We supply own-label toys to a large supermarket chain, which reopens its prices every January. For next season it wants a palm-sized camera quadcopter: an indoor drone that a beginner flies with our existing 2.4 GHz screen remote.

1. Volume is 200,000 a year. Without the remote it may cost us 15 US dollars ex works in the first year, and 3% less each year after.
2. It lies ready to fly in a tray 150 x 130 mm and 45 mm deep.
3. Flying mass: 50 g if we can have it, and never over 65 g.
4. It hovers for 5 minutes on one charge with the video on, from a 3.7 V pack, and draws no more than 15 W in hover. At the end it can still lift 1.3 times its own weight.
5. It sends a live 720p picture. The pilot turns the camera in flight, from level to straight down.
6. It holds its height and place over a floor by itself.
7. A wall or a flat palm against its side must not reach a turning blade. A blocked rotor stops within a second. EN 71-1 and EN IEC 62115 apply.
8. It still flies after a 1 m drop onto a wooden floor.
9. The user changes the pack without tools and can't put it in the wrong way round. It charges from the 5 V micro-USB lead that we pack with all our toys, and must not be able to fly while on charge.
10. A customer can replace a broken blade at home with a simple hand tool from the box.
11. The maker is a contract toy factory with its own toolroom, presses for plastics and rubber, metal stamping, die cutting, pad printing, ultrasonic welding and a board line. Its regular suppliers cover die casting, turned parts, springs, gears, carbon sheet, motors, cells, cameras and radio modules.

## Design

Four cases size this aircraft: hover for 5 minutes, full throttle on a nearly empty cell, a blocked rotor, and a 1 m drop. The drop carries 0.056 kg x 9.81 x 1 m = 0.55 J if I end near 56 g, and a toy this thin has to take that by flexing.

**Rings that fit the tray**

Folding arms are the first thing I consider. They would make a smaller parcel, but the tray takes the aircraft open, and each hinge would need a lock and a pair of motor leads across it. I fix the rotors in four rings that are part of the airframe.

The rotors stand at x ±39 and y ±28.5 mm, in rings 58 mm across outside with 46 mm throats. That makes 136 x 115 mm. Front and rear rims overlap by 1 mm and so brace each other, and the throats leave room for a fuselage 30 mm wide. Hubs and blades lie between 20.4 and 24.1 mm above the ground, inside a ring that runs from 18.3 to 25.5 mm, so a flat wall meets the ring first.

**Lift from a 7 mm motor**

Brushless motors would last longer and waste less. They need six power transistors each, 24 in all, where brushed motors need four. At 15 dollars I take brushed coreless motors, 7 x 16.5 mm, driving the propellers directly.

A propeller of 40 mm should lift 22 g at 38,000 rpm for 0.88 mN m. Hover needs 56 / 4 = 14 g, so 38,000 x √(14/22) = 30,300 rpm and 0.56 mN m, against a rated 0.6. A 45 mm propeller would still fit the tray and draw less power, but at equal lift torque grows with diameter: 0.56 x 45/40 = 0.63 mN m, over the rating. So 40 mm it is, with little torque to spare.

Each motor takes about 2.5 W in hover. With 2 W for video, servo and controller, that is 12 W. Five minutes use 1.0 Wh of the 1.3 Wh in a 350 mAh cell. The cell is rated 25C, or 8.75 A, and the controller limits the total to 7.5 A.

The propellers are PA6, in two hands, pressed onto the 0.8 mm shafts. Their 0.75 mm bore does all the driving, so I hold it to ±0.03 mm. A gap of 0.6 mm under each hub admits a fork to pull it off. The fork lies in the box and isn't part of the model: 0.5 mm spring steel, stamped 12 mm wide, with a notch for the shaft, 1 mm wide and only 0.4 mm deep, and a handle bent up 30 mm high. Tilted outward, it turns on the cap's rim and lifts the hub by the edges beside the notch, in line with the shaft and 4.3 mm away. A hub that holds with 50 N then takes 50 x 4.3 / 30 = 7 N at the handle. A deep slot would lift the hub by its far edge, 1.9 mm off the axis: 50 x 1.9 = 95 N mm, or 1,900 MPa in the 0.8 mm shaft, which could stay bent.

**Thin shells that bend**

Lower frame, upper shell and belly are moulded in polypropylene, 0.75 mm thick. ABS at 0.9 mm would make them 1.05 x 0.9 / (0.9 x 0.75) = 1.4 times as heavy, and would crack sooner. The nose cover is ABS, because its cheeks hold the camera's trunnions and should stay stiff.

In each ring the frame carries a motor pod on three spokes. Two are 1.7 mm wide. The third is 3.3 mm, with a 1.5 mm groove underneath for the motor's leads. Six crush ribs grip the can, a cap snaps over it on three barbs, and a pip on the rubber foot presses the motor up against the cap. No motor needs a screw.

Moulding asks for 0.7° of draft on walls. Where the mould's halves meet in a window, as at the barbs, the faces lean 3° so that the steel doesn't scrape.

**A camera that looks straight down**

The head turns on two 3 mm trunnions. A servo directly on that axis would be simplest, but it is 14 mm long along its shaft, and between the head's side and the outside of the cheek there are about 6 mm. So the servo stands behind the head, and a 22-tooth acetal pinion drives a sector of a 35-tooth wheel on the head. Ninety degrees of tilt take 90 x 35/22 = 143° of the servo's 180°.

The head weighs about 3 g. Even with its centre 10 mm from the pivot it needs only 0.3 mN m, and I count on 4 mN m at the head. If the servo stalls against a stop, its 7 mN m becomes 11 mN m there; a lug on the frame takes this at both ends of travel. The controller keeps a small margin from the stops, and with stops at exactly level and straight down the camera would fall short of both by that margin. So each stop stands 1.5° further out. Against the lower one, the head still clears the edge of the frame's floor behind it by 0.2 mm; the trunnions' play takes 0.1 mm of that, and the moulding tolerances must still be added up. The teeth have 0.15 mm of backlash, which is 1° at the sector. The head is heavier in front, so near level its weight holds the teeth on one flank; looking straight down, it can rock within that play. If the picture shows it, a light spring must take it up.

**A pack that can't charge in flight**

The cell sits with its protection and charging board in a welded polypropylene case that slides in from the tail. The micro-USB socket is in the pack's nose, so it can only be reached with the pack out. An off-centre rail keys the pack: upside down it needs 10.1 + 1.2 = 11.3 mm in a 10.4 mm mouth, and tail first the latch's thumb ribs stop it. Its latch is a tongue of the case, 10 mm wide, 1 mm thick and bending over 14.3 mm; freeing it by 1.7 mm at the tip takes 3 x 1,300 x 0.83 x 1.7 / 14.3³ = 1.9 N. The pack lies aft of the middle to balance the camera.

**Boards and leads**

The flight board floats over the pack on four silicone dampers, so that the gyro feels less of the rotors. The battery socket soldered under it also touches pack and belly, so how much the dampers help is to be tested. The board carries the controller, inertial chip, barometer and radio. A shunt in the supply shows a blocked rotor, and the controller then cuts all four after 0.3 s. The 720p video module serves the tilting camera and a second one that looks down through the belly to hold position. The barometer holds height.

Motor leads run under the heavy spokes, through an eye in the floor and across the web to keyed plugs. The camera's ribbon passes close to the pivot, so tilting hardly pulls it.

**Building and mending it**

The belly lies in a nest, and nearly everything comes down from above: frame with feet, motors and caps; servo; camera head; grille; flight board. The plugs go in while the top is open. The upper shell follows with its lamp board, then the nose cover, and ten screws from below close the aircraft. Propellers go on after each motor's way of turning has been checked, and the pack last. A new motor means taking off the top, because its plug is inside.

**Check against the brief**

Size is met: 136 x 115 x 38 mm in a tray of 150 x 130 x 45 mm. The 50 g aim is missed. I add up 20 g of shells and small mouldings, 11 g of motors, 12 g of pack, 5 g of head and tilt drive, 4.5 g of boards, and about 3 g of propellers, screws and leads: 56 g, inside the 65 g limit. Unless 56 g will do for you, shells and pack must lose 6 g.

The 5 minutes, the 12 W in hover and a lift of about 1.5 times the weight on a spent cell are estimates to be tested. So is motor life, since hover already takes 93% of the rated torque and brushes wear.

Tilt from level to straight down is met: the stops are 90 + 2 x 1.5 = 93° apart, so the controller has its margin outside the 90°. Even from stop to stop the servo would turn only 93 x 35/22 = 148° of its 180°. The 720p picture is met by the bought module; its link to your remote, and holding height and place, are to be tested.

The guard against a wall or flat palm is met at rest, with 3 mm between blade tip and throat; how far a hard push bends the thin rim is to be tested. The rings are open above and below, though, so a finger can still get in there. The box and the manual must therefore carry a warning to keep fingers, hair and faces away from the turning rotors. That doesn't close the hazard: the model has no grids over and under the rotors, and the test house must say before release whether EN 71-1 asks for them. The blocked-rotor stop and both standards are to be tested, as is the drop; a landing on one foot, which loads a single pod, worries me most, so its spokes must first be calculated for it.

Pack change, keying and charging only outside the aircraft are met. Blade change at home is to be tested: at the tightest bore I expect nearly 50 N to press one on, with the pod supported under its foot, and the two hands can be confused until their hubs get a moulded mark, which the model lacks.

Cost isn't worked out: quotes at 200,000 a year must show 15 dollars, and 3% less each year after. Brushed motors with four transistors, fixed rings, snapped caps and pressed propellers serve it. The mouldings, stampings and boards suit your maker; a source for the servo has still to be agreed.

design.py (build123d, millimetres) builds the pieces and their assembly, and ends with product, the parts list, where each made piece names the folder of its shop programs. Part 1 of 2:

FILE: design.py
"""Palm-sized camera quadcopter with four ring guards. The nose points to -y; the aircraft's left is +x."""
import functools
import math

from build123d import *


WALL = 0.9  # nose cover and ribs
FRAME_WALL = 0.75  # frame, upper shell and belly are polypropylene, for its weight and for knocks, and so shrink alike
SMALL_WALL = 1.1  # camera head and grille
DRAFT, SHUT_OFF = 0.7, 3  # degrees, on walls and where a mould's halves meet in a window
GAP = 0.1  # between mouldings that only lie side by side

# Rotors and ring guards
ROTOR_X, ROTOR_Y = 39, 28.5
RING_R, THROAT_R, BELL_R, RING_FOOT_R = 29, 23, 5, 25.4
DECK_Z, SEAM_Z, THROAT_SEAM_Z, FLOOR_Z = 25.5, 24, 21, 18.3
FLOOR_TOP = FLOOR_Z + FRAME_WALL
RIM_STEP, RIM_LAND = 0.4, 0.3  # the lower half stands inside the rim, and starts with an upright land
ROOT_Y, ROOT_R, NOTCH_R, BLEND_R = 46.7, 1.5, 3, 4
ROTORS = [(ROTOR_X, -ROTOR_Y), (-ROTOR_X, -ROTOR_Y), (-ROTOR_X, ROTOR_Y), (ROTOR_X, ROTOR_Y)]
BLADE_ANGLES = [50, 106, 15, 165]

# Spokes and lugs of the left rings by the ring's y; angles run from straight outboard
WIRE_SPOKE = {-ROTOR_Y: 120, ROTOR_Y: -120}
THIN_SPOKES = {-ROTOR_Y: (0, -65), ROTOR_Y: (0, 120)}
LUGS = {-ROTOR_Y: (-66, 45), ROTOR_Y: (66, -45)}
THIN_SPOKE_W, THIN_SPOKE_H, WIRE_SPOKE_W, WIRE_SPOKE_H = 1.7, 2.4, 3.3, 2.7
SPOKE_LOW_Z = 10.7  # underside at the pod
GROOVE_W, GROOVE_H, PINCH_W, PINCH_RS = 1.5, 1.6, 0.95, (10, 19)  # wire groove under the heavy spoke
EYE_W, EYE_L = 3.6, 3.8  # where the groove enters the web; it passes the motor's plug
ROOT_FLARE, ROOT_FLARE_L = 0.7, 2.2  # the heavy spoke widens into its ring
LUG_W, LUG_Z, LUG_IN_R = 3, 20.5, 25.9
PEG_R, PEG_D, PEG_L, PEG_TIGHT = 27.3, 1.3, 2.6, 0.09  # round pegs crush the flats of six-sided sockets
PEG_LEAD = 0.35  # on the peg's tip and on the socket's mouth
COLLAR_D, COLLAR_H, COLLAR_PLAY, COLLAR_FLARE = 4.9, 3.4, 0.2, 0.45  # two collars catch the shell's bosses before the pegs enter

# Motor: coreless 716, a plain 7 x 16.5 can with a 0.8 shaft
MOTOR_D, MOTOR_L, MOTOR_Z = 7, 16.5, 2.3
SHAFT_D, MOTOR_TIGHT = 0.8, 0.09
GRIP_RIB_R, GRIP_RIB_ANGLE, GRIP_ZS = 0.8, 36, (8.7, 11.5)  # six crush ribs grip the can where the clips close the pod to a hoop

# Pod, cap and foot
POD_R, POD_WAIST_R, POD_TIP_R = 5.1, 4.55, 3.95
POD_Z, POD_WAIST_Z, POD_WIDEST_Z, POD_TOP = 1.3, 3.6, 12, 13
CLIPS, CLIP_R, CLIP_IN_R, CLIP_W, CLIP_Z, CLIP_TOP = 3, 5.75, 4.7, 3.8, 7, 18
BARB_R, BARB_Z, BARB_W, BARB_PLAY = 4.3, 17.1, 1.4, 0.2
POD_SLOT_W, POD_SLOT_R = 2.2, 4.96  # the slot under each clip, at the pod's foot
POD_SLOT_BEVEL_R, BLADE_TIP_R = 3.65, 3.55  # its edges are bevelled toward the motor, and lean there as the mould's blade does
CAP_TOP, CAP_SHOULDER_Z, CAP_TOP_R, CAP_FLAT_R, CAP_HOLE_D = 19.8, 17.8, 4.3, 4.65, 4.5
CAP_WINDOW_W, CAP_SLIT_W, CAP_SLIT_H, CAP_SLIT_ANGLE = 2.8, 0.75, 2.3, 27
FOOT_D = 6.4
FOOT_STEM_D, FOOT_HEAD_D, FOOT_LIP = 3.2, 3.9, 0.5
FOOT_PIP_D, FOOT_PIP_H = 1.6, 0.6  # squeezed by the motor, which it presses against the cap

# Propeller, 22 g of thrust at 38,000 rpm and 0.88 mN m: radius, chord in plan, pitch angle, thickness, height above the hub's foot
HUB_D, HUB_Z, HUB_L, HUB_DIMPLE = 3.9, 20.4, 3.7, 0.2  # a fork passes between the cap and the hub's foot
HUB_TIGHT, HUB_GRIP, HUB_TOLERANCE = 0.05, 2, 0.03  # the bore grips at its top, where it is gauged, and only guides below
BLADE = [(1.2, 2.8, 27, 1.0, 2), (3, 4.2, 26, 0.9, 2), (5.5, 6.2, 24, 0.85, 2), (8.5, 7.2, 21, 0.8, 2), (12, 7, 17.5, 0.75, 2.1),
         (15.5, 6, 14.5, 0.72, 2.3), (18.3, 4.9, 12.5, 0.7, 2.5), (19.5, 4, 12, 0.7, 2.6), (20, 2.8, 12, 0.7, 2.6)]
BLADE_EDGE, BLADE_CAMBER = 0.25, 0.05

# Fuselage, nose to tail: foot y and z of the section, crease y and z, spine half width, crown,
# knee half width, knee below the crease, foot half width
HOOD = [(-40, 15, -50.9, 19, 11.5, 0.3, 14.5, 1.9, 14.9),
        (-39.5, 16, -50.7, 24.5, 11.5, 0.3, 14.5, 2.1, 14.9),
        (-38.5, 16.6, -49.3, 30, 11.6, 0.5, 14.5, 2.6, 14.9),
        (-37, 17, -45.5, 33.8, 11.7, 0.7, 14.6, 3.2, 14.9),
        (-34, 17, -39, 35.7, 11.8, 1, 14.7, 3.9, 15),
        (-28, 17, -30, 36.5, 11.9, 1.3, 14.8, 4.5, 15),
        (-18, 17, -18, 36.8, 11.9, 1.3, 14.9, 5, 15.1),
        (-6, 17, -6, 36.7, 11.9, 1.3, 14.9, 5, 15.1),
        (8, 17, 8, 36.4, 11.5, 1.2, 14.8, 5.5, 15.1),
        (22, 17, 22, 35.7, 10.6, 1.1, 14.5, 6, 15),
        (36, 17, 36, 33.9, 9.5, 1, 13.9, 6, 14.7),
        (50, 17, 50, 30.6, 8.3, 1, 13, 5.5, 14.2)]
NOSE_Y, COVER_Y, COVER_Z, TAIL_LEAN = -51, -6, 30, 17
SPINE_Z, CROWN_R = 38, 55  # across the seam of the nose cover
BAY_X, BAY_Y, BAY_LEAN, BAY_RAKE = 9.7, -29.8, 1.8, 3  # the camera's opening between the cheeks
BAY_EDGE_R = 0.3
CHEEK = [(11.6, NOSE_Y), (13.9, -48.6), (14.7, -42)]  # plan of a lower cheek at the seam
CHEEK_FOOT = [(11.2, -50.7), (13.2, -47), (14.3, -41)]
PANEL_Y, PANEL_Z, PANEL_TILT = 18.5, 37.1, 4
PANEL_W, PANEL_L, PANEL_FRAME, PANEL_LIP, SHEET_T, CORNER_R = 12, 10.6, 1.3, 0.55, 0.5, 0.6
PANEL_LAP = 0.5  # the window reaches so far under the frame's lip
WINDOW_W, WINDOW_L, WINDOW_R = PANEL_W + 2 * PANEL_LAP, PANEL_L + 2 * PANEL_LAP, CORNER_R + PANEL_LAP / 2
KEY_Y, KEY_R, KEY_SLOT, KEY_NECK = 6, 2.8, 0.45, 70
KEY_UNDER_Z, KEY_SLOPE, KEY_ROOT_Y, KEY_TRAVEL = 37.15, 2.2, 1.6, 5.5  # the key is 0.55 thick, and bends by so many degrees
PLUNGER_Y, PLUNGER_D, PLUNGER_GAP, SWITCH_H = 7.5, 1.5, 0.15, 2.1  # Panasonic EVQP2 switch, 0.25 of travel
PINHOLE, PINHOLE_D = (14.4, 44), 1

# Thread-forming screws 1.4 x 5
SCREW_D, SCREW_L, SCREW_HEAD_D, SCREW_HEAD_H = 1.4, 5, 2.7, 1.16
PILOT_D, CLEAR_D, BOSS_D = 1.1, 1.7, 2.9
WEB_SCREWS = [(side * x, 0) for x in (19.5, 43.5) for side in (1, -1)]
GUARD_SCREWS = [(side * 13.6, -40.6) for side in (1, -1)]  # at the roots of the front rings
NOSE_SCREWS = [(side * 10.8, -17.3) for side in (1, -1)]
TAIL_SCREWS = [(side * 12.4, 40) for side in (1, -1)]

# Camera head, about its pivot
PIVOT_Y, PIVOT_Z, TILT_RANGE, TILT_MARGIN = -37, 25.4, 90, 1.5  # each stop stands beyond the range by the margin
HEAD_X, HEAD_R, HEAD_FLAT_X, HEAD_BEVEL, HEAD_FRONT = 8.6, 9.3, 6.4, 2, 11
BARREL_R, FACE_Y, BROW_Y = 8.5, 15.3, 13
BRIGHT_R, BRIGHT_W, LENS_R, LENS_Y, STEPS = 7.45, 0.85, 4, 14, 6
HUB_BOSS_D, HUB_BOSS_X = 5.4, 9.5
TRUNNION_D, TRUNNION_X, TRUNNION_PLAY, SEAT_RAMP = 3, 11.7, 0.2, 22
SIDE_POCKET_R = 6.9
HEAD_CORNER_R, HEAD_LAND = 1.1, 0.6  # the housing's inside corners, and the least that its bevelled mouth leaves for the bezel
CAMERA_W, CAMERA_L, CAMERA_LENS_D = 8, 3.6, 4  # 720p module
RIBBON_X, RIBBON_W, RIBBON_Z = 2.6, 6, 28.4
STOP_X, STOP_W, STOP_R, STOP_LOW, STOP_HIGH = -2.4, 2.4, 8, 7, 23  # the stop lug and the angles of its two faces

# Tilt drive, module 0.5 spur gears
MODULE, SECTOR_TEETH, SECTOR_CUT, PINION_TEETH, BACKLASH, MESH_ANGLE = 0.5, 35, 13, 22, 0.15, -7
GEAR_CENTRES = MODULE * (SECTOR_TEETH + PINION_TEETH) / 2
PINION_Y = PIVOT_Y + GEAR_CENTRES * math.cos(math.radians(MESH_ANGLE))
PINION_Z = PIVOT_Z + GEAR_CENTRES * math.sin(math.radians(MESH_ANGLE))
PINION_X, PINION_W, PINION_HUB_D, PINION_HUB_L = 7.2, 1.3, 3.8, 1.7  # the hub keeps the teeth clear of the camera housing's rim
SERVO_X, SERVO_W, SERVO_L, SERVO_H = 5.3, 6.2, 13.5, 14  # a 1.7 g micro servo; its shaft lies along x, and its length hangs down
SERVO_TOP = PINION_Z + SERVO_W / 2
TILT_LEAD_X = -13.3
OUTPUT_D, OUTPUT_FLAT, OUTPUT_L, OUTPUT_TIGHT = 2, 0.75, 3.4, 0.04

# Grille behind the head
GRILLE_Y, GRILLE_X, GRILLE_TOP = -27.2, 11.1, 36.85
SLOTS, SLOT_PITCH, SLOT_W, SLOT_H, SLOT_Z = 10, 1.85, 0.7, 3.4, 32.2
GRILLE_LEGS, GRILLE_ARCH = (-8, 9), 29.4  # it is open below, to drop over the ribbon and the pinion

# Boards
BOARD_T, BOARD_X, BOARD_FRONT, BOARD_REAR, BOARD_Z, BOARD_CORNER = 0.6, 12, -14.5, 37, 23.1, 2
BOARD_TOP = BOARD_Z + BOARD_T
BOARD_SCREWS = [(side * 9, y) for y in (-11.5, 34) for side in (1, -1)]
DAMPER_D, DAMPER_NECK_D, DAMPER_T, DAMPER_SQUEEZE = 4.8, 4, 0.9, 0.15
POST_SHOULDER_Z, POST_TOP = BOARD_Z - DAMPER_T + DAMPER_SQUEEZE, BOARD_TOP + DAMPER_T - DAMPER_SQUEEZE
BOARD_SCREW_L, BOARD_SCREW_HEAD_D = 4, 4.2
REST_X, REST_Y, REST_GAP = 10, 10, 0.4  # two ribs back the flight board while its plugs are pressed in, and leave it free in flight
MOTOR_PLUGS = [(math.copysign(9, x), math.copysign(4.5, y)) for x, y in ROTORS]
TILT_PLUG, LAMP_PLUG, LAMP_BOARD_PLUG = (-9, 12.2), (0, 33.3), (0, 16)
PLUG_L, PLUG_H, PLUG_PITCH, PLUG_FACE = 4.5, 1.6, 1.2, 1.95  # Molex Pico-EZmate, mated from above
PLUG_TIGHT = 0.04  # a plug holds in its socket by friction
SH_W, SH_H, SH_BACK, SH_MOUTH, SH_MATED = 9, 2.9, -1.7, 2.55, 6.25  # JST SH, seven ways, mated from the side
BAROMETER, FOAM_W, FOAM_L, FOAM_T = (-5.9, 27.5), 5, 6, 5.5
RADIO_ANTENNA, VIDEO_ANTENNA, ANTENNA_D, ANTENNA_L, ANTENNA_RISE = (9.5, 29.5), (-5.5, -14.4), 0.6, 31, 5.5
VIDEO_W, VIDEO_L, VIDEO_Y, VIDEO_LIFT, VIDEO_HEADERS = 13, 15, -11.5, 4.3, [(5, -11.5), (-5, -11.5)]
LAMP_T, LAMP_X, LAMP_FRONT, LAMP_REAR, LAMP_Z = 0.8, 7, -3.3, 30.8, 29.2
LAMP_TOP = LAMP_Z + LAMP_T
LAMP_SCREWS = [(0, -0.5), (0, 28)]
LAMP_PITCH, BAFFLE_WALL = (5.4, 4.8), 1

# Belly cover
BELLY_FLOOR, BELLY_X, BELLY_FOOT_X, BELLY_CHIN_Y, BELLY_EDGE_R = 7.9, 14.3, 12, -26.7, 2
BELLY_Z = BELLY_FLOOR - FRAME_WALL
BELLY_PINS, BELLY_PIN_D = [(11.6, 4), (-11.6, 22)], 1
GUIDE_X, GUIDES = 9.8, ((-3.5, 9.6), (4, 9.75), (22, 9.75))  # y and x of the ribs; the first pair steers the pack onto its pins
VENTS, VENT_PITCH, VENT_W, VENT_L, VENT_YS = 3, 3.9, 2.6, 17, (6, 25)
SCALLOP_W, SCALLOP_SEAT = 3.3, 0.9
SILL_Y, SILL_T, MOUTH_LEAD = 46, 1.2, 0.6
FLOW_Y, FLOW_W, FLOW_H, FLOW_LENS_D, FLOW_TIGHT = -17, 8, 3.2, 4.4, 0.08
FLOW_RIBBON_X, FLOW_RIBBON_W = -3.9, 3.5
KEEPER, KEEPER_D, KEEPER_GAP = (1.5, -18.9), 1.3, 0.3  # a post under the frame keeps the flow camera in its pocket
FLOOR_WINDOWS = [(-10.8, 12, 14.6), (7.7, 19, 18.6), (24.5, 19, 12), (38.2, 13, 11.4)]  # middle y, width, length
WEB_VENT_X, WEB_VENT_L, WEB_VENT_W = 31.5, 17, 4

# Battery: one 8 x 17 x 33 pouch cell in a closed case
PACK_X, PACK_FRONT, PACK_REAR, PACK_Z, PACK_TOP = 9.6, -6.7, 51.2, 8, 18.1
PACK_WALL = 0.8
PACK_FLOOR, PACK_RIM = PACK_Z + PACK_WALL, PACK_TOP - PACK_WALL
TONGUE_W, TONGUE_H, SHEAR_H, SHEAR = 0.6, 1, 0.5, 0.25  # the lid's shear joint: its upper band is moulded so much too wide, and melts
TONGUE_BEVEL = 0.3  # beside the cell its lower band is bevelled inside, clear of the pouch as that swells
CELL_W, CELL_L, CELL_T, CELL_Y = 17, 33, 8, 17.05
PAD_W, PAD_L, PAD_T, PAD_ROOM, PAD_PITCH = 14, 4, 0.7, 0.55, 18  # foam pads: one at each end of the cell and two on it
CELL_FRONT, CELL_REAR = CELL_Y - CELL_L / 2, CELL_Y + CELL_L / 2
TAB_XS, TAB_NOTCH_W = (3.5, -3.5), 3.6  # the wall between the cell and its board also stands between the two tabs
CHARGER_X, CHARGER_T, CHARGER_REAR = 7.5, 0.8, CELL_FRONT - PAD_ROOM - WALL
USB_Z, USB_W, USB_H, USB_DEPTH = 11.9, 6.9, 1.85, 3.5  # the mouth of a micro-USB B receptacle
CONTACT_Z, CONTACT_W, CONTACT_FOOT, CONTACT_PITCH, CONTACT_LEAD, PIN_D, PIN_L = 15.9, 8.4, 10.2, 2.5, 0.45, 1, 3
SOCKET_W, SOCKET_L, SOCKET_EAR, SOCKET_REAR, SOCKET_Z = 7, 4, 1.3, PACK_FRONT - 0.2, 13.5
BATTERY_PADS, BATTERY_PAD_HOLE = [(side * CONTACT_PITCH / 2, SOCKET_REAR - SOCKET_L / 2) for side in (1, -1)], 1.2
BULKHEAD_Y = PACK_FRONT - GAP / 2  # the pack stops here
EAR_T, EAR_PLAY, EAR_TOP = 1, 0.15, 17
EAR_Y = BULKHEAD_Y - WALL - EAR_PLAY - EAR_T / 2
RAIL_X, RAIL_W, RAIL_H, RAIL_L, KEEL_W, KEEL_DEPTH = 7.2, 0.9, 1.2, 14, 2, 1.65  # the pack's key, and the belly's groove for it
LATCH_ROOT, LATCH_TIP, LATCH_W, LATCH_SLOT, LATCH_T = CELL_REAR + PAD_ROOM + WALL, 49.4, 10, 0.85, 1
CATCH_Y, CATCH_W, CATCH_H, CATCH_PLAY, LATCH_LIFT = 43.6, 6, 0.8, 0.3, 9
THUMB_H, THUMB_PITCH = 3, 1.9  # two ribs under the latch's tip, behind the belly

UP = (Align.CENTER, Align.CENTER, Align.MIN)
DOWN = (Align.CENTER, Align.CENTER, Align.MAX)


def tan(degrees):
    return math.tan(math.radians(degrees))


def polar(radius, degrees):
    return radius * math.cos(math.radians(degrees)), radius * math.sin(math.radians(degrees))


def level(z):
    return Plane.XY.offset(z)


def block(x, y, z, draft=0):
    """A block between two values on each axis. With draft it narrows from z[0] toward z[1]."""
    with BuildPart() as part:
        with BuildSketch(level(z[0])):
            with Locations((sum(x) / 2, sum(y) / 2)):
                Rectangle(abs(x[1] - x[0]), abs(y[1] - y[0]))
        extrude(amount=z[1] - z[0], taper=draft)
    return part.part


def post(d, z0, z1, draft=DRAFT):
    """A round post or core pin, d across at its tip z1, that thickens toward its root z0."""
    with BuildPart() as part:
        with BuildSketch(level(z0)):
            Circle(d / 2 + abs(z1 - z0) * tan(draft))
        extrude(amount=z1 - z0, taper=draft)
    return part.part


def pilot_hole(foot, way=1):
    """For a screw that enters at the height foot and points up (1) or down (-1)."""
    return post(PILOT_D - 0.06, foot, foot + way * SCREW_L)


def turned(profile):
    """A solid of revolution about z through (radius, z) points."""
    with BuildPart() as part:
        with BuildSketch(Plane.XZ):
            with BuildLine():
                Polyline(*profile, close=True)
            make_face()
        revolve(axis=Axis.Z)
    return part.part


def prism(plane, points, half_width):
    """A polygon on the plane, drawn out to both sides."""
    with BuildPart() as part:
        with BuildSketch(plane):
            with BuildLine():
                Polyline(*points, close=True)
            make_face()
        extrude(amount=half_width, both=True)
    return part.part


def on_rings(angles):
    """A place on each ring's axis for each of its angles, with x pointing along that angle."""
    return [Location((x, y, 0), (0, 0, a if x > 0 else 180 - a)) for x, y in ROTORS
            for a in (angles[y] if isinstance(angles[y], tuple) else (angles[y],))]


# The skin

@functools.cache
def hood(inset=0):
    """The upper fuselage: a crowned spine and two shoulders, which fan round the nose."""
    with BuildPart() as part:
        for foot_y, foot_z, y, z, spine, crown, knee, drop, foot in HOOD:
            height = math.hypot(y - foot_y, z - foot_z)
            crease = (spine - 0.55 * inset, height - inset)
            bend = (knee - inset, height - drop - 0.3 * inset)
            with BuildSketch(Plane((0, foot_y, foot_z), x_dir=(1, 0, 0), z_dir=(0, foot_z - z, y - foot_y))):
                with BuildLine():
                    for side in (1, -1):
                        Bezier((side * (foot - inset), 0), *[(side * bend[0], bend[1])] * 2, (side * crease[0], crease[1]))
                    ThreePointArc(crease, (0, height + crown - inset), (-crease[0], crease[1]))
                    Line((foot - inset, 0), (inset - foot, 0))
                make_face()
        loft()
    return part.part


@functools.cache
def deck_plan(inset=0):
    """The four rings and the web between them, seen from above."""
    ring = Vector(ROTOR_X, ROTOR_Y)
    root = Vector(ROTOR_X - math.sqrt((RING_R + ROOT_R) ** 2 - (ROOT_Y + ROOT_R - ROTOR_Y) ** 2), ROOT_Y + ROOT_R)
    notch = Vector(ROTOR_X + math.sqrt((RING_R + NOTCH_R) ** 2 - ROTOR_Y ** 2), 0)
    on_rim = lambda toward: ring + (toward - ring).normalized() * (RING_R - inset)
    with BuildSketch() as plan:
        with BuildLine():
            for sx in (1, -1):
                for sy in (1, -1):
                    at = lambda p: (sx * p.X, sy * p.Y)
                    TangentArc((sx * root.X, sy * (ROOT_Y - inset)), at(on_rim(root)), tangent=(sx, 0))
                    ThreePointArc(at(on_rim(root)), at(on_rim(2 * ring)), at(on_rim(notch)))
                end = on_rim(notch)
                ThreePointArc((sx * end.X, end.Y), (sx * (notch.X - NOTCH_R - inset), 0), (sx * end.X, -end.Y))
                Line((root.X, sx * (ROOT_Y - inset)), (-root.X, sx * (ROOT_Y - inset)))
        make_face()
    return plan.sketch


@functools.cache
def upper_skin(inset=0):
    """Deck, bell mouths and hood, blended into one body."""
    with BuildPart() as bell:
        with BuildSketch(Plane.XZ):
            with BuildLine():
                lip = CenterArc((THROAT_R + BELL_R, DECK_Z - BELL_R), BELL_R - inset, 90, 90)
                Polyline(lip @ 0, (THROAT_R + BELL_R, DECK_Z + 1), (0, DECK_Z + 1), (0, FLOOR_Z), (THROAT_R + inset, FLOOR_Z), lip @ 1)
            make_face()
        revolve(axis=Axis.Z)
    base, end = THROAT_SEAM_Z - 0.3, ROOT_Y + 1.5
    with BuildPart() as part:
        with BuildSketch(level(base)):
            Rectangle(2 * (ROTOR_X + RING_R + 2), 2 * (ROTOR_Y + RING_R + 2))
            with Locations((0, end + 10), (0, -end - 10)):
                Rectangle(35.2, 20, mode=Mode.SUBTRACT)
        extrude(amount=DECK_Z - inset - base)
        with Locations(*on_rings({-ROTOR_Y: 0, ROTOR_Y: 0})):
            add(bell.part, mode=Mode.SUBTRACT)
        add(hood(inset))
        fillet([e for e in part.edges() if 12 < abs((e @ 0.5).X) < 15.5 and THROAT_SEAM_Z < (e @ 0.5).Z < DECK_Z + 0.01
                and abs((e @ 0).Y - (e @ 1).Y) > 0.1 and max(abs((e @ 0).Y), abs((e @ 1).Y)) < end + 0.01], BLEND_R + inset)
        with BuildSketch(level(base - 0.2)):
            add(deck_plan(inset))
            if inset:
                with Locations((0, -ROOT_Y)):
                    Rectangle(2 * (13.6 - inset), 4)
        extrude(amount=20, mode=Mode.INTERSECT)
        tail = ROOT_Y - 1.05 * inset + 0.1
        add(prism(Plane.YZ, [(tail, DECK_Z), (tail - 12 * tan(TAIL_LEAN), DECK_Z + 12), (tail, DECK_Z + 12)], 16), mode=Mode.SUBTRACT)
    return part.part


def cover_zone(gap=0, half_width=15.6):
    """All that lies on the nose cover's side of its seam."""
    front, rear = -ROOT_Y - gap, COVER_Y - gap
    return prism(Plane.YZ, [(-60, SEAM_Z + gap), (front - 0.05, SEAM_Z + gap), (front + 0.5, COVER_Z + gap),
                            (rear - 0.3, COVER_Z + gap), (rear + 0.4, 41), (-60, 41)], half_width)


def camera_bay(grow=0):
    """The opening between the cheeks, a little wider and longer at the top."""
    with BuildPart() as part:
        for z in (SEAM_Z - 10, SPINE_Z + 4):
            with BuildSketch(level(z)):
                with Locations((0, BAY_Y + (z - SPINE_Z) * tan(BAY_RAKE))):
                    Rectangle(2 * (BAY_X + grow + (z - SEAM_Z) * tan(BAY_LEAN)), 28, align=(Align.CENTER, Align.MAX))
        loft()
    return part.part


def panel_plane(down=0):
    return Plane(Location((0, PANEL_Y, PANEL_Z - down), (-PANEL_TILT, 0, 0)))


def trunnion_slot(way, lean=0):
    """A seat for both trunnions that opens upward (1) or downward (-1), leaning forward by so many degrees."""
    with BuildPart() as part:
        with BuildSketch(Plane.YZ):
            with Locations(Location((PIVOT_Y, PIVOT_Z), 90 * way + lean)):
                with Locations((2, 0)):
                    SlotCenterToCenter(4, TRUNNION_D + TRUNNION_PLAY)
        extrude(amount=TRUNNION_X + 0.4, both=True)
    return part.part


# Upper shell and nose cover

@functools.cache
def make_upper_shell():
    screw_feet = ((WEB_SCREWS + TAIL_SCREWS + GUARD_SCREWS, FLOOR_TOP), (LAMP_SCREWS, LAMP_TOP))
    with BuildPart() as bosses:
        for places, foot in screw_feet:
            with Locations(*places):
                add(post(BOSS_D, 39, foot))
        with Locations((0, PLUNGER_Y)):
            add(post(PLUNGER_D, 39, LAMP_TOP + SWITCH_H + PLUNGER_GAP))
        add(upper_skin(FRAME_WALL / 2), mode=Mode.INTERSECT)
        with Locations(*WEB_SCREWS, *TAIL_SCREWS, *GUARD_SCREWS):
            add(post(BOSS_D + 0.04, THROAT_SEAM_Z + 0.5, FLOOR_TOP))
    with BuildPart() as underside:
        add(block((-75, 75), (-65, 65), (10, SEAM_Z)))
        with Locations(*[(x, y, THROAT_SEAM_Z) for x, y in ROTORS]):
            Cylinder(PEG_R, 5, align=UP, mode=Mode.SUBTRACT)
    with BuildPart() as shell:
        add(upper_skin())
        add(upper_skin(FRAME_WALL), mode=Mode.SUBTRACT)
        with BuildSketch(Plane(Location((0, KEY_Y, KEY_UNDER_Z), (-KEY_SLOPE, 0, 0)))):  # the power key is thinned to bend
            with Locations((0, KEY_R + 0.3)):
                RectangleRounded(2 * KEY_R + 0.6, KEY_Y + KEY_R + 0.3 - KEY_ROOT_Y, KEY_R, align=(Align.CENTER, Align.MAX))
        extrude(amount=2, dir=(0, 0, -1), mode=Mode.SUBTRACT)
        add(underside.part, mode=Mode.SUBTRACT)
        add(bosses.part)
        add(cover_zone(), mode=Mode.SUBTRACT)
        # Lip that carries the nose cover's rear edge
        for outer, start in ((WALL + 0.15, COVER_Y - 1.5), (FRAME_WALL / 2, COVER_Y + 0.2)):
            with BuildSketch(Plane.XZ.offset(-start)):
                with Locations((0, SPINE_Z - CROWN_R)):
                    Circle(CROWN_R - outer)
                    Circle(CROWN_R - 2 * WALL - 0.15, mode=Mode.SUBTRACT)
                with Locations((0, SPINE_Z)):
                    Rectangle(14, 8, mode=Mode.INTERSECT)
            extrude(amount=start - COVER_Y - 1.2)
        # Pegs for the lugs
        with Locations(*on_rings(LUGS)):
            with Locations((PEG_R, 0, 0)):
                add(turned([(0, SEAM_Z - PEG_L), (PEG_D / 2 - PEG_LEAD, SEAM_Z - PEG_L), (PEG_D / 2, SEAM_Z - PEG_L + 0.6), (PEG_D / 2, SEAM_Z + GAP),
                            (PEG_D, SEAM_Z + GAP), (PEG_D, DECK_Z - 0.6), (0, DECK_Z - 0.6)]))
        for places, foot in screw_feet:
            with Locations(*places):
                add(pilot_hole(foot), mode=Mode.SUBTRACT)
        # Status panel: a frame, its opening, and under its lip a recess for the window and the baffle
        for grow, down, depth, mode in ((PANEL_FRAME, 0, PANEL_LIP + SHEET_T + FRAME_WALL, Mode.ADD), (0, -1, 3, Mode.SUBTRACT),
                                        (PANEL_LAP + GAP, PANEL_LIP, 3, Mode.SUBTRACT)):
            with BuildSketch(panel_plane(down)):
                RectangleRounded(PANEL_W + 2 * grow, PANEL_L + 2 * grow, CORNER_R + grow / 2)
            extrude(amount=depth, dir=(0, 0, -1), mode=mode)
        # Power key: a tongue cut free by a ring slot, with a bar on its neck
        with BuildSketch(level(SPINE_Z - 3)):
            with Locations((0, KEY_Y)):
                Circle(KEY_R)
                Circle(KEY_R - KEY_SLOT, mode=Mode.SUBTRACT)
                Polygon((0, 0), polar(5, -90 - KEY_NECK / 2), polar(5, -90 + KEY_NECK / 2), align=None, mode=Mode.SUBTRACT)
        extrude(amount=4, mode=Mode.SUBTRACT)
        with BuildSketch(level(SPINE_Z - 0.55)):
            with Locations((0, KEY_Y - 1.1)):
                SlotOverall(2.8, 0.6, rotation=90)
        extrude(amount=1, mode=Mode.SUBTRACT)
        with Locations(*[(side * PINHOLE[0], PINHOLE[1], SEAM_Z) for side in (1, -1)]):
            Cylinder(PINHOLE_D / 2, 5, align=UP, mode=Mode.SUBTRACT)
    return shell.part


@functools.cache
def make_nose_cover():
    with BuildPart() as room:
        add(hood(WALL))
        add(camera_bay(WALL), mode=Mode.SUBTRACT)
        with Locations(*NOSE_SCREWS):
            add(post(BOSS_D, 39, 14), mode=Mode.SUBTRACT)
    with BuildPart() as cover:
        add(hood())
        add(room.part, mode=Mode.SUBTRACT)
        with BuildPart(mode=Mode.INTERSECT):
            add(cover_zone(GAP / 2))
            add(block((-BAY_X - WALL - 0.3, BAY_X + WALL + 0.3), (-ROOT_Y - 1, BAY_Y + 1), (SEAM_Z + GAP / 2, COVER_Z + 1)))
            add(block((-13, 13), (BAY_Y + 5, COVER_Y - 5), (FLOOR_TOP, COVER_Z + 1)))
        add(camera_bay(), mode=Mode.SUBTRACT)
        skins = hood().shell(), camera_bay().shell()
        fillet([e for e in cover.edges() if all(skin.distance_to(e @ 0.5) < 0.01 for skin in skins)], BAY_EDGE_R)
        add(trunnion_slot(-1), mode=Mode.SUBTRACT)
        with Locations(*NOSE_SCREWS):
            add(pilot_hole(FLOOR_TOP), mode=Mode.SUBTRACT)
    return cover.part


# Lower frame

@functools.cache
def lower_skin(inset=0):
    """The lower ring halves, the web and the lower cheeks, before the throats are cut."""
    step = RING_R - RING_FOOT_R
    rise = SEAM_Z - RIM_LAND - FLOOR_Z
    share = inset / rise
    across = inset * math.hypot(1, (step - RIM_STEP) / rise)
    with BuildPart() as part:
        for z in (SEAM_Z, SEAM_Z - RIM_LAND):
            with BuildSketch(level(z)):
                add(deck_plan(RIM_STEP + across))
        with BuildSketch(level(FLOOR_Z + inset)):
            add(deck_plan(step - (step - RIM_STEP) * share + across))
        loft(ruled=True)
        for z, cheek, tail in ((SEAM_Z, CHEEK, ROOT_Y - 0.2), (FLOOR_Z + inset, CHEEK_FOOT, ROOT_Y - RIM_STEP)):
            (x0, y0), (x1, y1), (x2, y2) = cheek
            left = [(x0 - 0.4 * inset, y0 + inset), (x1 - 0.95 * inset, y1 + 0.5 * inset), (x2 - inset, y2), (x2 - inset, tail - 2), (x2 - 2, tail - inset)]
            with BuildSketch(level(z)) as plan:
                Polygon(*left, *[(-x, y) for x, y in left[::-1]], align=None)
                fillet([v for v in plan.vertices() if y0 + 1.5 < v.Y < 0], 3 - inset)
        loft(ruled=True)
    return part.part


def clip_channel():
    """The way through a pod under a clip's barb; one of the three also takes the motor's leads.
    Where it opens into the motor's seat and above the pod, its sides lean by the shut-off angle."""
    foot, bevel = POD_Z - 0.3, 1.5
    flare = (BARB_Z - foot) * tan(SHUT_OFF)
    half = (BARB_W + 0.04) / 2 + flare
    left = [(POD_SLOT_R, POD_SLOT_W / 2), (POD_SLOT_BEVEL_R, POD_SLOT_W / 2), (POD_SLOT_BEVEL_R - bevel, POD_SLOT_W / 2 + bevel)]
    with BuildPart() as part:
        with BuildSketch(level(foot)):
            Polygon(*left, *[(x, -y) for x, y in left[::-1]], align=None)
        extrude(amount=BARB_Z - foot, taper=DRAFT)
        add(block((BLADE_TIP_R - flare, CLIP_R + flare), (-half, half), (foot, BARB_Z), SHUT_OFF), mode=Mode.INTERSECT)
    return part.part


def motor_seat(grow=0):
    seat = MOTOR_D / 2 + grow
    return turned([(0, MOTOR_Z - grow), (seat, MOTOR_Z - grow), (seat + 0.11, POD_TOP - 0.6), (seat + 0.3, POD_TOP), (0, POD_TOP)])


def grip_ribs():
    (low, high), ramp = GRIP_ZS, GRIP_RIB_R - 0.25
    with BuildPart() as ribs:
        for turn in (-GRIP_RIB_ANGLE, GRIP_RIB_ANGLE):
            with PolarLocations((MOTOR_D - MOTOR_TIGHT) / 2 + GRIP_RIB_R, CLIPS, start_angle=turn):
                add(turned([(0, low - 0.8), (ramp, low - 0.8), (GRIP_RIB_R, low), (GRIP_RIB_R, high), (ramp, high + 0.8), (0, high + 0.8)]))
        add(post(MOTOR_D + 0.4, MOTOR_Z, POD_TOP, 0), mode=Mode.INTERSECT)
    return ribs.part


@functools.cache
def pod():
    with BuildPart() as part:
        add(turned([(0, POD_Z), (POD_TIP_R, POD_Z), (POD_WAIST_R, POD_WAIST_Z), (POD_R, POD_WIDEST_Z), (POD_R, POD_TOP), (0, POD_TOP)]))
        with BuildPart(mode=Mode.PRIVATE) as clip:
            for z, outer, width in ((CLIP_Z, CLIP_R - 0.08, CLIP_W - 0.16), (POD_WIDEST_Z, CLIP_R, CLIP_W), (CLIP_TOP, CLIP_R - 0.08, CLIP_W - 0.3)):
                with BuildSketch(level(z)):
                    with Locations(((outer + 3.6) / 2, 0)):
                        Rectangle(outer - 3.6, width)
            loft(ruled=True)
            add(prism(Plane.XZ, [(3, POD_TOP), (CLIP_IN_R, POD_TOP), (CLIP_IN_R + 0.06, CLIP_TOP), (CLIP_R - 0.5, CLIP_TOP),
                                 (CLIP_R + 0.1, CLIP_TOP - 0.9), (CLIP_R + 0.1, CLIP_TOP + 1), (3, CLIP_TOP + 1)], CLIP_W), mode=Mode.SUBTRACT)
            add(prism(Plane.XZ, [(BARB_R, BARB_Z), (CLIP_IN_R + 0.3, BARB_Z), (CLIP_IN_R + 0.3, CLIP_TOP), (CLIP_IN_R, CLIP_TOP), (BARB_R, BARB_Z + 0.2)], BARB_W / 2))
        with PolarLocations(0, CLIPS):
            add(clip.part)
    return part.part


def peg_socket():
    with BuildPart() as socket:
        with BuildSketch(level(SEAM_Z)):
            RegularPolygon((PEG_D - PEG_TIGHT) / 2, 6, major_radius=False)
        extrude(amount=-PEG_L - 0.15)
        flat = (PEG_D - PEG_TIGHT) / 2
        add(turned([(0, SEAM_Z), (flat + PEG_LEAD, SEAM_Z), (0, SEAM_Z - flat - PEG_LEAD)]))
    return socket.part


def spoke_z(radius):
    """Height of a spoke's underside."""
    return SPOKE_LOW_Z + (FLOOR_Z - SPOKE_LOW_Z) * (radius - CLIP_R) / (THROAT_R - CLIP_R)


def spoke(width, height, inner):
    outer = THROAT_R + 0.5
    return prism(Plane.XZ, [(inner, spoke_z(inner)), (THROAT_R - 0.2, FLOOR_Z), (outer, FLOOR_Z), (outer, FLOOR_Z + height),
                            (THROAT_R, FLOOR_Z + height), (inner, spoke_z(inner) + height)], width / 2)


def spoke_root():
    """The blend between the heavy spoke and its ring."""
    with BuildPart() as root:
        with BuildSketch(level(POD_TOP)):
            half, start = WIRE_SPOKE_W / 2, THROAT_R - ROOT_FLARE_L
            Polygon((start, -half), (THROAT_R + 0.2, -half - ROOT_FLARE), (THROAT_R + 0.2, half + ROOT_FLARE), (start, half), align=None)
        extrude(amount=SEAM_Z - POD_TOP)
        add(spoke(WIRE_SPOKE_W + 4 * ROOT_FLARE, WIRE_SPOKE_H - 0.05, CLIP_R - 0.5), mode=Mode.INTERSECT)
    return root.part


def wire_groove():
    """From the pod's foot along the heavy spoke, and through an eye in the floor into the web. Two pairs of ribs pinch the leads."""
    eye = THROAT_R + FRAME_WALL + GAP
    start, end, roof, rib = CLIP_IN_R - 0.3, THROAT_R + FRAME_WALL / 2, FLOOR_Z + GROOVE_H + 0.1, 0.5
    with BuildPart() as groove:
        add(prism(Plane.XZ, [(start, POD_WAIST_Z), (end, POD_WAIST_Z), (end, roof), (THROAT_R, roof), (start, spoke_z(start) + GROOVE_H)], GROOVE_W / 2))
        add(block((THROAT_R + GAP, eye + 1), (-GROOVE_W / 2 - 0.15, GROOVE_W / 2 + 0.15), (FLOOR_Z - 0.2, roof), SHUT_OFF))
        with Locations(*[(r, side * (PINCH_W / 2 + rib)) for r in PINCH_RS for side in (1, -1)]):
            Cylinder(rib, SEAM_Z, align=UP, mode=Mode.SUBTRACT)
        add(block((eye, eye + EYE_L), (-EYE_W / 2, EYE_W / 2), (FLOOR_Z - 0.2, FLOOR_TOP + 0.2), SHUT_OFF))
    return groove.part


def stop_lug():
    """Stands on a post behind the head, and meets the ends of the housing's slot."""
    wall_y, low = GRILLE_Y - GAP / 2 - PIVOT_Y, polar(HEAD_R, STOP_LOW)[1]
    back_y, high = wall_y + SMALL_WALL + GAP, polar(HEAD_R + 0.4, STOP_HIGH)[1]
    outline = [polar(STOP_R, STOP_HIGH), polar(HEAD_R + 0.3, STOP_HIGH), (back_y, high), (back_y, FLOOR_Z - PIVOT_Z), (wall_y, FLOOR_Z - PIVOT_Z),
               (wall_y, low - 0.02), (STOP_R - 0.3, low + 0.02)]
    with BuildPart() as lug:
        add(prism(Plane.YZ.offset(STOP_X), [(PIVOT_Y + y, PIVOT_Z + z) for y, z in outline], STOP_W))
        add(block((STOP_X - STOP_W / 2, STOP_X + STOP_W / 2), (PIVOT_Y, PIVOT_Y + back_y - 0.01), (FLOOR_Z, COVER_Z), DRAFT), mode=Mode.INTERSECT)
    return lug.part


@functools.cache
def make_lower_frame():
    bay_rear = GRILLE_Y - GAP / 2
    with BuildPart() as room:
        add(lower_skin(FRAME_WALL))
        with Locations(*ROTORS):
            add(post(2 * (THROAT_R + FRAME_WALL), FLOOR_Z, THROAT_SEAM_Z, 0), mode=Mode.SUBTRACT)
        add(block((-BAY_X - WALL - 0.05, BAY_X + WALL + 0.05), (-60, bay_rear), (FLOOR_Z, SEAM_Z + 1), DRAFT), mode=Mode.SUBTRACT)
    with BuildPart() as frame:
        add(lower_skin())
        add(room.part, mode=Mode.SUBTRACT)
        with Locations(*ROTORS):
            add(post(2 * THROAT_R, FLOOR_Z - 1, SEAM_Z, 0), mode=Mode.SUBTRACT)
        add(block((-BAY_X, BAY_X), (-60, bay_rear), (SEAM_Z, FLOOR_Z - 1), DRAFT), mode=Mode.SUBTRACT)
        add(block((-BAY_X, BAY_X), (bay_rear - 1, bay_rear + 1), (SEAM_Z, FLOOR_TOP), DRAFT), mode=Mode.SUBTRACT)
        with Locations(*on_rings(LUGS)):
            add(prism(Plane.XZ, [(LUG_IN_R, SEAM_Z), (LUG_IN_R - 0.3, LUG_Z), (RING_R - 0.05, LUG_Z), (RING_R, SEAM_Z)], LUG_W / 2))
            with Locations((PEG_R, 0, 0)):
                add(peg_socket(), mode=Mode.SUBTRACT)
        # Pods on their spokes
        with Locations(*on_rings(WIRE_SPOKE)):
            add(pod())
            add(spoke(WIRE_SPOKE_W, WIRE_SPOKE_H - 0.05, CLIP_R - 0.5))
            add(spoke_root())
        with Locations(*on_rings(THIN_SPOKES)):
            add(spoke(THIN_SPOKE_W, THIN_SPOKE_H, POD_WAIST_R + 0.2))
        with Locations(*on_rings(WIRE_SPOKE)):
            add(motor_seat(), mode=Mode.SUBTRACT)
            add(grip_ribs())
            add(post(FOOT_STEM_D, POD_Z, MOTOR_Z, 0), mode=Mode.SUBTRACT)
            add(post(FOOT_HEAD_D + 2 * GAP, POD_Z + FOOT_LIP, MOTOR_Z + 1, 0), mode=Mode.SUBTRACT)
            add(wire_groove(), mode=Mode.SUBTRACT)
            with PolarLocations(0, CLIPS):
                add(clip_channel(), mode=Mode.SUBTRACT)
        # Trunnion seats
        for side in (1, -1):
            add(block((side * (BAY_X + 0.5), side * (TRUNNION_X + 0.1)), (PIVOT_Y - 2.7, PIVOT_Y + 2.7), (FLOOR_TOP, SEAM_Z), DRAFT))
            add(block((side * (BAY_X + WALL + 0.2), side * TRUNNION_X), (PIVOT_Y - 2.6, PIVOT_Y + 2.6), (SEAM_Z, PIVOT_Z + 1)))
        add(trunnion_slot(1), mode=Mode.SUBTRACT)
        add(trunnion_slot(1, 90 - SEAT_RAMP), mode=Mode.SUBTRACT)  # the head slides down this ramp into mesh
        # Well of the tilt servo, the pinion's window, the stop of the tilt and the corners for the grille's legs
        front, rear = GRILLE_Y + SMALL_WALL + GAP / 2, PINION_Y + SERVO_W / 2 + GAP / 2
        ends, low_wall = (SERVO_X - SERVO_H - GAP / 2, SERVO_X + GAP / 2), PINION_Z - PINION_HUB_D / 2 - 0.2
        for x in (ends[0] - FRAME_WALL, ends[1]):
            add(block((x, x + FRAME_WALL), (front, rear + FRAME_WALL + GAP), (FLOOR_TOP, low_wall), DRAFT))
        add(block((ends[0] - 0.3, ends[1] + 0.3), (rear, rear + FRAME_WALL), (FLOOR_TOP, FLOOR_TOP + 2.9)))
        add(block((GRILLE_LEGS[0] + GAP, ends[1] + 0.6), (GRILLE_Y, front + 0.03), (FLOOR_TOP, SEAM_Z - GAP), DRAFT))
        add(stop_lug())
        add(block(ends, (front + 0.04, rear), (FLOOR_Z - 1, FLOOR_TOP)), mode=Mode.SUBTRACT)
        add(block((SERVO_X + 1, PINION_X + PINION_W + 0.5), (GRILLE_Y - 1, PINION_Y + 5.6), (FLOOR_Z - 1, FLOOR_TOP + 1)), mode=Mode.SUBTRACT)
        for side in (1, -1):
            outer = GRILLE_X + GAP + FRAME_WALL
            add(block((side * (GRILLE_X - 0.6), side * outer), (front, front + FRAME_WALL), (FLOOR_TOP, low_wall)))
            add(block((side * (GRILLE_X + GAP), side * outer), (GRILLE_Y, front), (FLOOR_TOP, low_wall)))
        # Collars for the upper shell's inner bosses, and the lead-in over the battery's mouth
        bore, rim = (BOSS_D + COLLAR_PLAY) / 2, FLOOR_TOP + COLLAR_H
        with Locations(*WEB_SCREWS[:2]):
            add(turned([(bore, FLOOR_TOP), (COLLAR_D / 2, FLOOR_TOP), (COLLAR_D / 2 - 0.04, rim), (bore + COLLAR_FLARE, rim), (bore + 0.04, rim - 0.8)]))
        tail = ROOT_Y - RIM_STEP
        add(prism(Plane.YZ, [(tail - MOUTH_LEAD, FLOOR_Z), (tail + MOUTH_LEAD, FLOOR_Z), (tail + MOUTH_LEAD, FLOOR_Z + 0.8)], GUIDE_X + 0.4), mode=Mode.SUBTRACT)
        # The flow camera's keeper, board rests and posts, floor windows and screw holes
        with Locations(KEEPER):
            add(post(KEEPER_D, FLOOR_Z, BELLY_FLOOR + FLOW_H + KEEPER_GAP))
        for side in (1, -1):
            add(block((side * REST_X, side * BELLY_X), (REST_Y - WALL / 2, REST_Y + WALL / 2), (FLOOR_TOP, BOARD_Z - REST_GAP), DRAFT))
        with Locations(*BOARD_SCREWS):
            add(post(BOSS_D - GAP, FLOOR_TOP, POST_TOP))
            with PolarLocations(0, 2, angular_range=180):
                add(block((-DAMPER_D / 2, DAMPER_D / 2), (-WALL / 2, WALL / 2), (FLOOR_TOP, POST_SHOULDER_Z), DRAFT))
            add(pilot_hole(POST_TOP, -1), mode=Mode.SUBTRACT)
        with BuildSketch(level(FLOOR_Z)):
            for y, width, length in FLOOR_WINDOWS:
                with Locations((0, y)):
                    RectangleRounded(width, length, 2)
            with Locations((WEB_VENT_X, 0), (-WEB_VENT_X, 0)):
                SlotOverall(WEB_VENT_L, WEB_VENT_W)
            with Locations(*WEB_SCREWS, *GUARD_SCREWS, *NOSE_SCREWS, *TAIL_SCREWS):
                Circle(CLEAR_D / 2)
            with Locations(*BELLY_PINS):
                Circle(BELLY_PIN_D / 2 + 0.15)
        extrude(amount=FRAME_WALL, mode=Mode.SUBTRACT)
    return frame.part


def cap_windows():
    with BuildPart() as part:
        with PolarLocations(0, CLIPS):
            add(block((MOTOR_D / 2 - 0.4, POD_R + 1), (-CAP_WINDOW_W / 2, CAP_WINDOW_W / 2), (CAP_TOP - POD_TOP, BARB_Z - BARB_PLAY - POD_TOP), SHUT_OFF))
    return part.part


def cap_slits():
    with BuildPart() as part:
        for turn in (-CAP_SLIT_ANGLE, CAP_SLIT_ANGLE):
            with PolarLocations(0, CLIPS, start_angle=turn):
                add(block((MOTOR_D / 2 - 1, POD_R + 1), (-CAP_SLIT_W / 2, CAP_SLIT_W / 2), (0, CAP_SLIT_H), SHUT_OFF))
    return part.part


@functools.cache
def make_motor_cap():
    """Stands on z = 0; a clip of the pod lies on each flat and hooks into the window above it."""
    top, roof = CAP_TOP - POD_TOP, MOTOR_Z + MOTOR_L - POD_TOP
    bore = MOTOR_D / 2 + 0.04
    with BuildPart() as cap:
        add(turned([(bore + 0.06, 0), (POD_R, 0), (POD_R - 0.1, CAP_SHOULDER_Z - POD_TOP), (CAP_TOP_R, top),
                    (CAP_HOLE_D / 2, top), (CAP_HOLE_D / 2, roof), (bore, roof)]))
        with PolarLocations(0, CLIPS):
            add(prism(Plane.XZ, [(CAP_FLAT_R + 0.02, 0), (POD_R + 1, 0), (POD_R + 1, top), (CAP_FLAT_R - 0.05, top)], CLIP_W), mode=Mode.SUBTRACT)
        add(cap_windows(), mode=Mode.SUBTRACT)
        add(cap_slits(), mode=Mode.SUBTRACT)
    return cap.part


@functools.cache
def make_foot():
    with BuildPart() as foot:
        Cylinder(FOOT_D / 2, POD_Z, align=UP)
        fillet(foot.edges().sort_by(Axis.Z)[0], 0.9)
        stem, head, lip, top = FOOT_STEM_D / 2, FOOT_HEAD_D / 2, POD_Z + FOOT_LIP, MOTOR_Z - GAP / 2
        add(turned([(0, POD_Z), (stem, POD_Z), (stem, lip), (head, lip), (head, lip + 0.1), (stem - 0.1, top),
                    (FOOT_PIP_D / 2, top), (FOOT_PIP_D / 2 - 0.3, MOTOR_Z + FOOT_PIP_H), (0, MOTOR_Z + FOOT_PIP_H)]))
    return foot.part


# Rotors

def blade_points(chord, pitch, height, hand):
    """Trailing edge, middle and leading edge of a blade's camber line."""
    rise = chord / 2 * tan(pitch)
    return Vector(-hand * chord / 2, height - rise), Vector(0, height + BLADE_CAMBER * chord), Vector(hand * chord / 2, height + rise)

@functools.cache
def propeller(hand):
    """hand: 1 turns anticlockwise from above, -1 clockwise."""
    with BuildPart() as blade:
        for radius, chord, pitch, thickness, height in BLADE:
            tail, middle, nose = blade_points(chord, pitch, height, hand)
            edge, belly = Vector(0, BLADE_EDGE / 2), Vector(0, thickness / 2)
            with BuildSketch(Plane.YZ.offset(radius)):
                with BuildLine():
                    ThreePointArc(tail + edge, middle + belly, nose + edge)
                    Line(nose + edge, nose - edge)
                    ThreePointArc(nose - edge, middle - belly, tail - edge)
                    Line(tail - edge, tail + edge)
                make_face()
        loft()
    bore, guide, hub, dimple = (SHAFT_D - HUB_TIGHT) / 2, (SHAFT_D + HUB_TIGHT) / 2, HUB_D / 2, HUB_L - HUB_DIMPLE
    with BuildPart() as part:
        add(turned([(guide + 0.3, 0), (hub - 0.1, 0), (hub, 1.2), (hub, HUB_L - 0.3), (hub - 0.3, HUB_L), (bore + 0.5, HUB_L), (bore + 0.4, dimple), (bore, dimple),
                    (bore, dimple - HUB_GRIP), (guide, dimple - HUB_GRIP - 0.2), (guide, 0.4)]))
        with PolarLocations(0, 2):
            add(blade.part)
    return part.part


def make_propeller_cw():
    return propeller(-1)


def make_propeller_ccw():
    return propeller(1)


def make_rotor_motor():
    can, bush = MOTOR_D / 2, SHAFT_D / 2 + 0.02
    return turned([(0, 0), (can - 0.3, 0), (can, 0.3), (can, MOTOR_L - 0.3), (can - 0.3, MOTOR_L),
                   (1, MOTOR_L), (1, MOTOR_L + 0.4), (bush, MOTOR_L + 0.4), (bush, 1), (0, 1)])


def make_rotor_shaft():
    return post(SHAFT_D, 1.05, HUB_Z + HUB_L - MOTOR_Z, 0)


# Camera head; its pieces are drawn about the pivot

def head_profile(radius, front):
    """The head from the side: square in front, round about the pivot behind."""
    with BuildSketch() as profile:
        with BuildLine():
            Polyline((0, radius), (-front, radius), (-front, -radius), (0, -radius))
            ThreePointArc((0, -radius), (radius, 0), (0, radius))
        make_face()
    return profile.sketch


def head_body(stations):
    with BuildPart() as part:
        for x, radius, front in stations:
            with BuildSketch(Plane.YZ.offset(x)):
                add(head_profile(radius, front))
        loft(ruled=True)
    return part.part


def housing_room():
    """The housing's inside, on through its open front. The mouth's bevel leads the bezel in, and widens toward the open side by the shut-off angle."""
    lean, front = 2 * HEAD_FLAT_X * tan(DRAFT), HEAD_FRONT + 3
    knee, floor = 0.4 * SMALL_WALL - HEAD_FLAT_X, SMALL_WALL - HEAD_X
    with BuildPart() as room:
        add(head_body([(HEAD_FLAT_X, HEAD_R - SMALL_WALL, front), (knee, HEAD_R - lean - SMALL_WALL, front), (floor, HEAD_R - HEAD_BEVEL - SMALL_WALL / 2, front)]))
        fillet([e for e in room.edges() if e.bounding_box().max.X < knee + GAP and e.center().Y > GAP - front], HEAD_CORNER_R)
        for x in (HEAD_FLAT_X, knee + 0.25):
            half = HEAD_R - HEAD_LAND - (HEAD_FLAT_X - x) * tan(SHUT_OFF)
            top = [(1.3 - HEAD_FRONT, half - 1), (0.3 - HEAD_FRONT, half), (-front, half)]
            with BuildSketch(Plane.YZ.offset(x)):
                Polygon(*top, *[(y, -z) for y, z in top[::-1]], align=None)
        loft(ruled=True)
    return room.part


def ribbon_slot():
    """Passes the ribbon, and its ends meet the stop lug. Open toward the camera's side.."""
    with BuildPart() as part:
        for x, more in ((STOP_X - STOP_W / 2 - 0.5, 0), (HEAD_FLAT_X, 3.5)):
            with BuildSketch(Plane.YZ.offset(x)):
                add(fan(HEAD_R + 0.2 + more / 5, STOP_LOW - TILT_RANGE - TILT_MARGIN - more, STOP_HIGH + TILT_MARGIN + more))
        loft()
    return part.part


def trunnion(side):
    pin, boss = TRUNNION_D / 2, HUB_BOSS_D / 2
    return Rot(0, 90 * side, 0) * turned([(0, HEAD_X - 0.1), (boss, HEAD_X - 0.1), (boss, HUB_BOSS_X - 0.2), (boss - 0.2, HUB_BOSS_X), (pin, HUB_BOSS_X),
                                          (pin, TRUNNION_X - 0.3), (pin - 0.3, TRUNNION_X), (0, TRUNNION_X)])


def gear_tooth(teeth):
    """One involute tooth of 20 degrees on the x axis, reaching into its wheel."""
    pitch = MODULE * teeth / 2
    base, root, tip = pitch * math.cos(math.radians(20)), pitch - 1.25 * MODULE, pitch + MODULE
    involute = lambda r: math.sqrt((r / base) ** 2 - 1) - math.acos(base / r)
    half = lambda r: math.degrees((math.pi * MODULE - BACKLASH) / (4 * pitch) + involute(pitch) - involute(r))
    with BuildSketch() as tooth:
        with BuildLine():
            for side in (1, -1):
                ThreePointArc(*[polar(r, side * half(r)) for r in (base + 0.02, pitch, tip)])
            Line(polar(tip, half(tip)), polar(tip, -half(tip)))
            Polyline(*[polar(r, side * half(base + 0.02)) for r, side in ((base + 0.02, 1), (root - 0.2, 1), (root - 0.2, -1), (base + 0.02, -1))])
        make_face()
    return tooth.sketch


def fan(radius, start, end):
    with BuildSketch() as sector:
        with BuildLine():
            arc = CenterArc((0, 0), radius, start, end - start)
            Polyline(arc @ 1, (0, 0), arc @ 0)
        make_face()
    return sector.sketch


@functools.cache
def make_camera_housing():
    lean = 2 * HEAD_FLAT_X * tan(DRAFT)
    with BuildPart() as housing:
        add(head_body([(HEAD_FLAT_X, HEAD_R, HEAD_FRONT), (-HEAD_FLAT_X, HEAD_R - lean, HEAD_FRONT - lean), (-HEAD_X, HEAD_R - HEAD_BEVEL, HEAD_FRONT - lean)]))
        add(housing_room(), mode=Mode.SUBTRACT)
        add(trunnion(-1))
        add(ribbon_slot(), mode=Mode.SUBTRACT)
    return housing.part


@functools.cache
def make_camera_side():
    """Closes the housing, and carries the toothed sector of the tilt drive."""
    pitch_angle = 360 / SECTOR_TEETH
    first = MESH_ANGLE + 2 * pitch_angle
    span = (first - (SECTOR_CUT + 0.7) * pitch_angle, first + 0.7 * pitch_angle)
    with BuildPart() as side:
        add(head_body([(HEAD_FLAT_X, HEAD_R, HEAD_FRONT), (HEAD_X, HEAD_R - HEAD_BEVEL, HEAD_FRONT)]))
        with BuildSketch(Plane.YZ.offset(HEAD_FLAT_X)):
            add(fan(HEAD_R + 4, *span))
        extrude(amount=HEAD_X - HEAD_FLAT_X, mode=Mode.SUBTRACT)
        with BuildSketch(Plane.YZ.offset(HEAD_FLAT_X)):
            add(fan(MODULE * (SECTOR_TEETH / 2 - 1.25), *span))
            with PolarLocations(0, SECTOR_CUT, start_angle=first, angular_range=-SECTOR_CUT * pitch_angle):
                add(gear_tooth(SECTOR_TEETH))
        extrude(amount=HEAD_X - HEAD_FLAT_X)
        with BuildSketch(Plane.YZ.offset(HEAD_FLAT_X)):
            Circle(SIDE_POCKET_R)
            with Locations((0, SIDE_POCKET_R)):
                Rectangle(HEAD_FRONT - SMALL_WALL, SIDE_POCKET_R + 4.5, align=(Align.MAX, Align.MAX))
        extrude(amount=HEAD_X - HEAD_FLAT_X - SMALL_WALL, mode=Mode.SUBTRACT)
        add(trunnion(1))
        inner = HEAD_R - SMALL_WALL - 0.08
        for y, z in (((-9, -1), (inner - SMALL_WALL, inner)), ((-9.3, -7.8), (-inner, SMALL_WALL - inner))):  # locating tabs
            add(block((HEAD_FLAT_X - 1.2, HEAD_FLAT_X + 0.1), y, z))
    return side.part


@functools.cache
def make_camera_bezel():
    """The head's face: brow, barrel, the groove of the bright ring and the steps down to the lens. z points forward."""
    groove_in, groove_out, groove_floor = BRIGHT_R - BRIGHT_W - 0.05, BRIGHT_R + 0.05, FACE_Y - SHEET_T
    tread, riser = (groove_in - LENS_R - 0.05) / STEPS, (FACE_Y - LENS_Y - SHEET_T - 0.1) / STEPS
    steps = [(groove_in - (k + j) * tread, FACE_Y - 0.1 - k * riser) for k in range(STEPS) for j in (0, 1)]
    back = LENS_Y - SMALL_WALL
    with BuildPart() as bezel:
        with BuildSketch(level(HEAD_FRONT)) as outline:
            Rectangle(2 * HEAD_X, 2 * HEAD_R)
            chamfer(outline.vertices(), HEAD_BEVEL + 0.1)
        extrude(amount=BROW_Y - HEAD_FRONT, taper=DRAFT)
        add(turned([(BARREL_R - 0.1, BROW_Y), (12, HEAD_FRONT + 0.6), (12, BROW_Y)]), mode=Mode.SUBTRACT)
        add(turned([(0, BROW_Y - 1), (BARREL_R + 0.05, BROW_Y - 1), (BARREL_R, FACE_Y - 0.2), (BARREL_R - 0.2, FACE_Y), (groove_out, FACE_Y), (groove_out, groove_floor),
                    (groove_in, groove_floor), *steps, (LENS_R + 0.05, LENS_Y), (0, LENS_Y)]))
        add(turned([(0, HEAD_FRONT), (HEAD_X - SMALL_WALL, HEAD_FRONT), (BARREL_R - 1.1, back + 0.3), (LENS_R + 1.9, back + 0.3), (LENS_R + 1.5, back),
                    (CAMERA_LENS_D / 2 + GAP, back), (CAMERA_LENS_D / 2 + GAP, FACE_Y), (0, FACE_Y)]), mode=Mode.SUBTRACT)
        with PolarLocations(CAMERA_W / 2 + GAP / 2, 4):  # pocket of the camera module
            add(block((0, SMALL_WALL), (-2, 2), (back, back - 2)))
        inner = HEAD_R - SMALL_WALL - 0.2
        with GridLocations(9.4, 2 * inner - SMALL_WALL, 2, 2):  # locating tabs
            add(block((-0.9, 0.9), (-SMALL_WALL / 2, SMALL_WALL / 2), (HEAD_FRONT, HEAD_FRONT - 1.3)))
    return bezel.part


@functools.cache
def make_bright_ring():
    with BuildPart() as ring:
        with BuildSketch():
            Circle(BRIGHT_R)
            Circle(BRIGHT_R - BRIGHT_W, mode=Mode.SUBTRACT)
        extrude(amount=SHEET_T)
    return ring.part


def make_lens_window():
    return post(2 * LENS_R, 0, SHEET_T, 0)


def camera_module(width, height, lens_d):
    """Stands behind z = 0 and looks along z."""
    with BuildPart() as module:
        Box(width, width, height, align=DOWN)
        add(turned([(0, 0), (lens_d / 2, 0), (lens_d / 2, 0.8), (lens_d / 2 - 0.5, 0.8), (0.7, 0.3), (0.6, 0.5), (0, 0.6)]))
    return module.part


def make_camera_module():
    return camera_module(CAMERA_W, CAMERA_L, CAMERA_LENS_D)


def make_flow_camera():
    return camera_module(FLOW_W, FLOW_H, FLOW_LENS_D)


# Tilt drive; z is its shaft, from the servo's face

def output_section(less=0):
    with BuildSketch() as section:
        Circle((OUTPUT_D - less) / 2)
        with Locations((OUTPUT_FLAT - less / 2 + 1, 0)):
            Rectangle(2, 3, mode=Mode.SUBTRACT)
    return section.sketch


def make_tilt_servo():
    with BuildPart() as case:
        with Locations((0, (SERVO_W - SERVO_L) / 2)):
            Box(SERVO_W, SERVO_L, SERVO_H, align=DOWN)
        fillet(case.edges().filter_by(Axis.Z), 0.6)
        Cylinder(OUTPUT_D / 2 + 0.02, 3, align=DOWN, mode=Mode.SUBTRACT)
    return case.part


def make_tilt_shaft():
    with BuildPart() as shaft:
        add(post(OUTPUT_D, -2.95, PINION_X - PINION_HUB_L - SERVO_X, 0))
        extrude(output_section(), amount=OUTPUT_L)
    return shaft.part
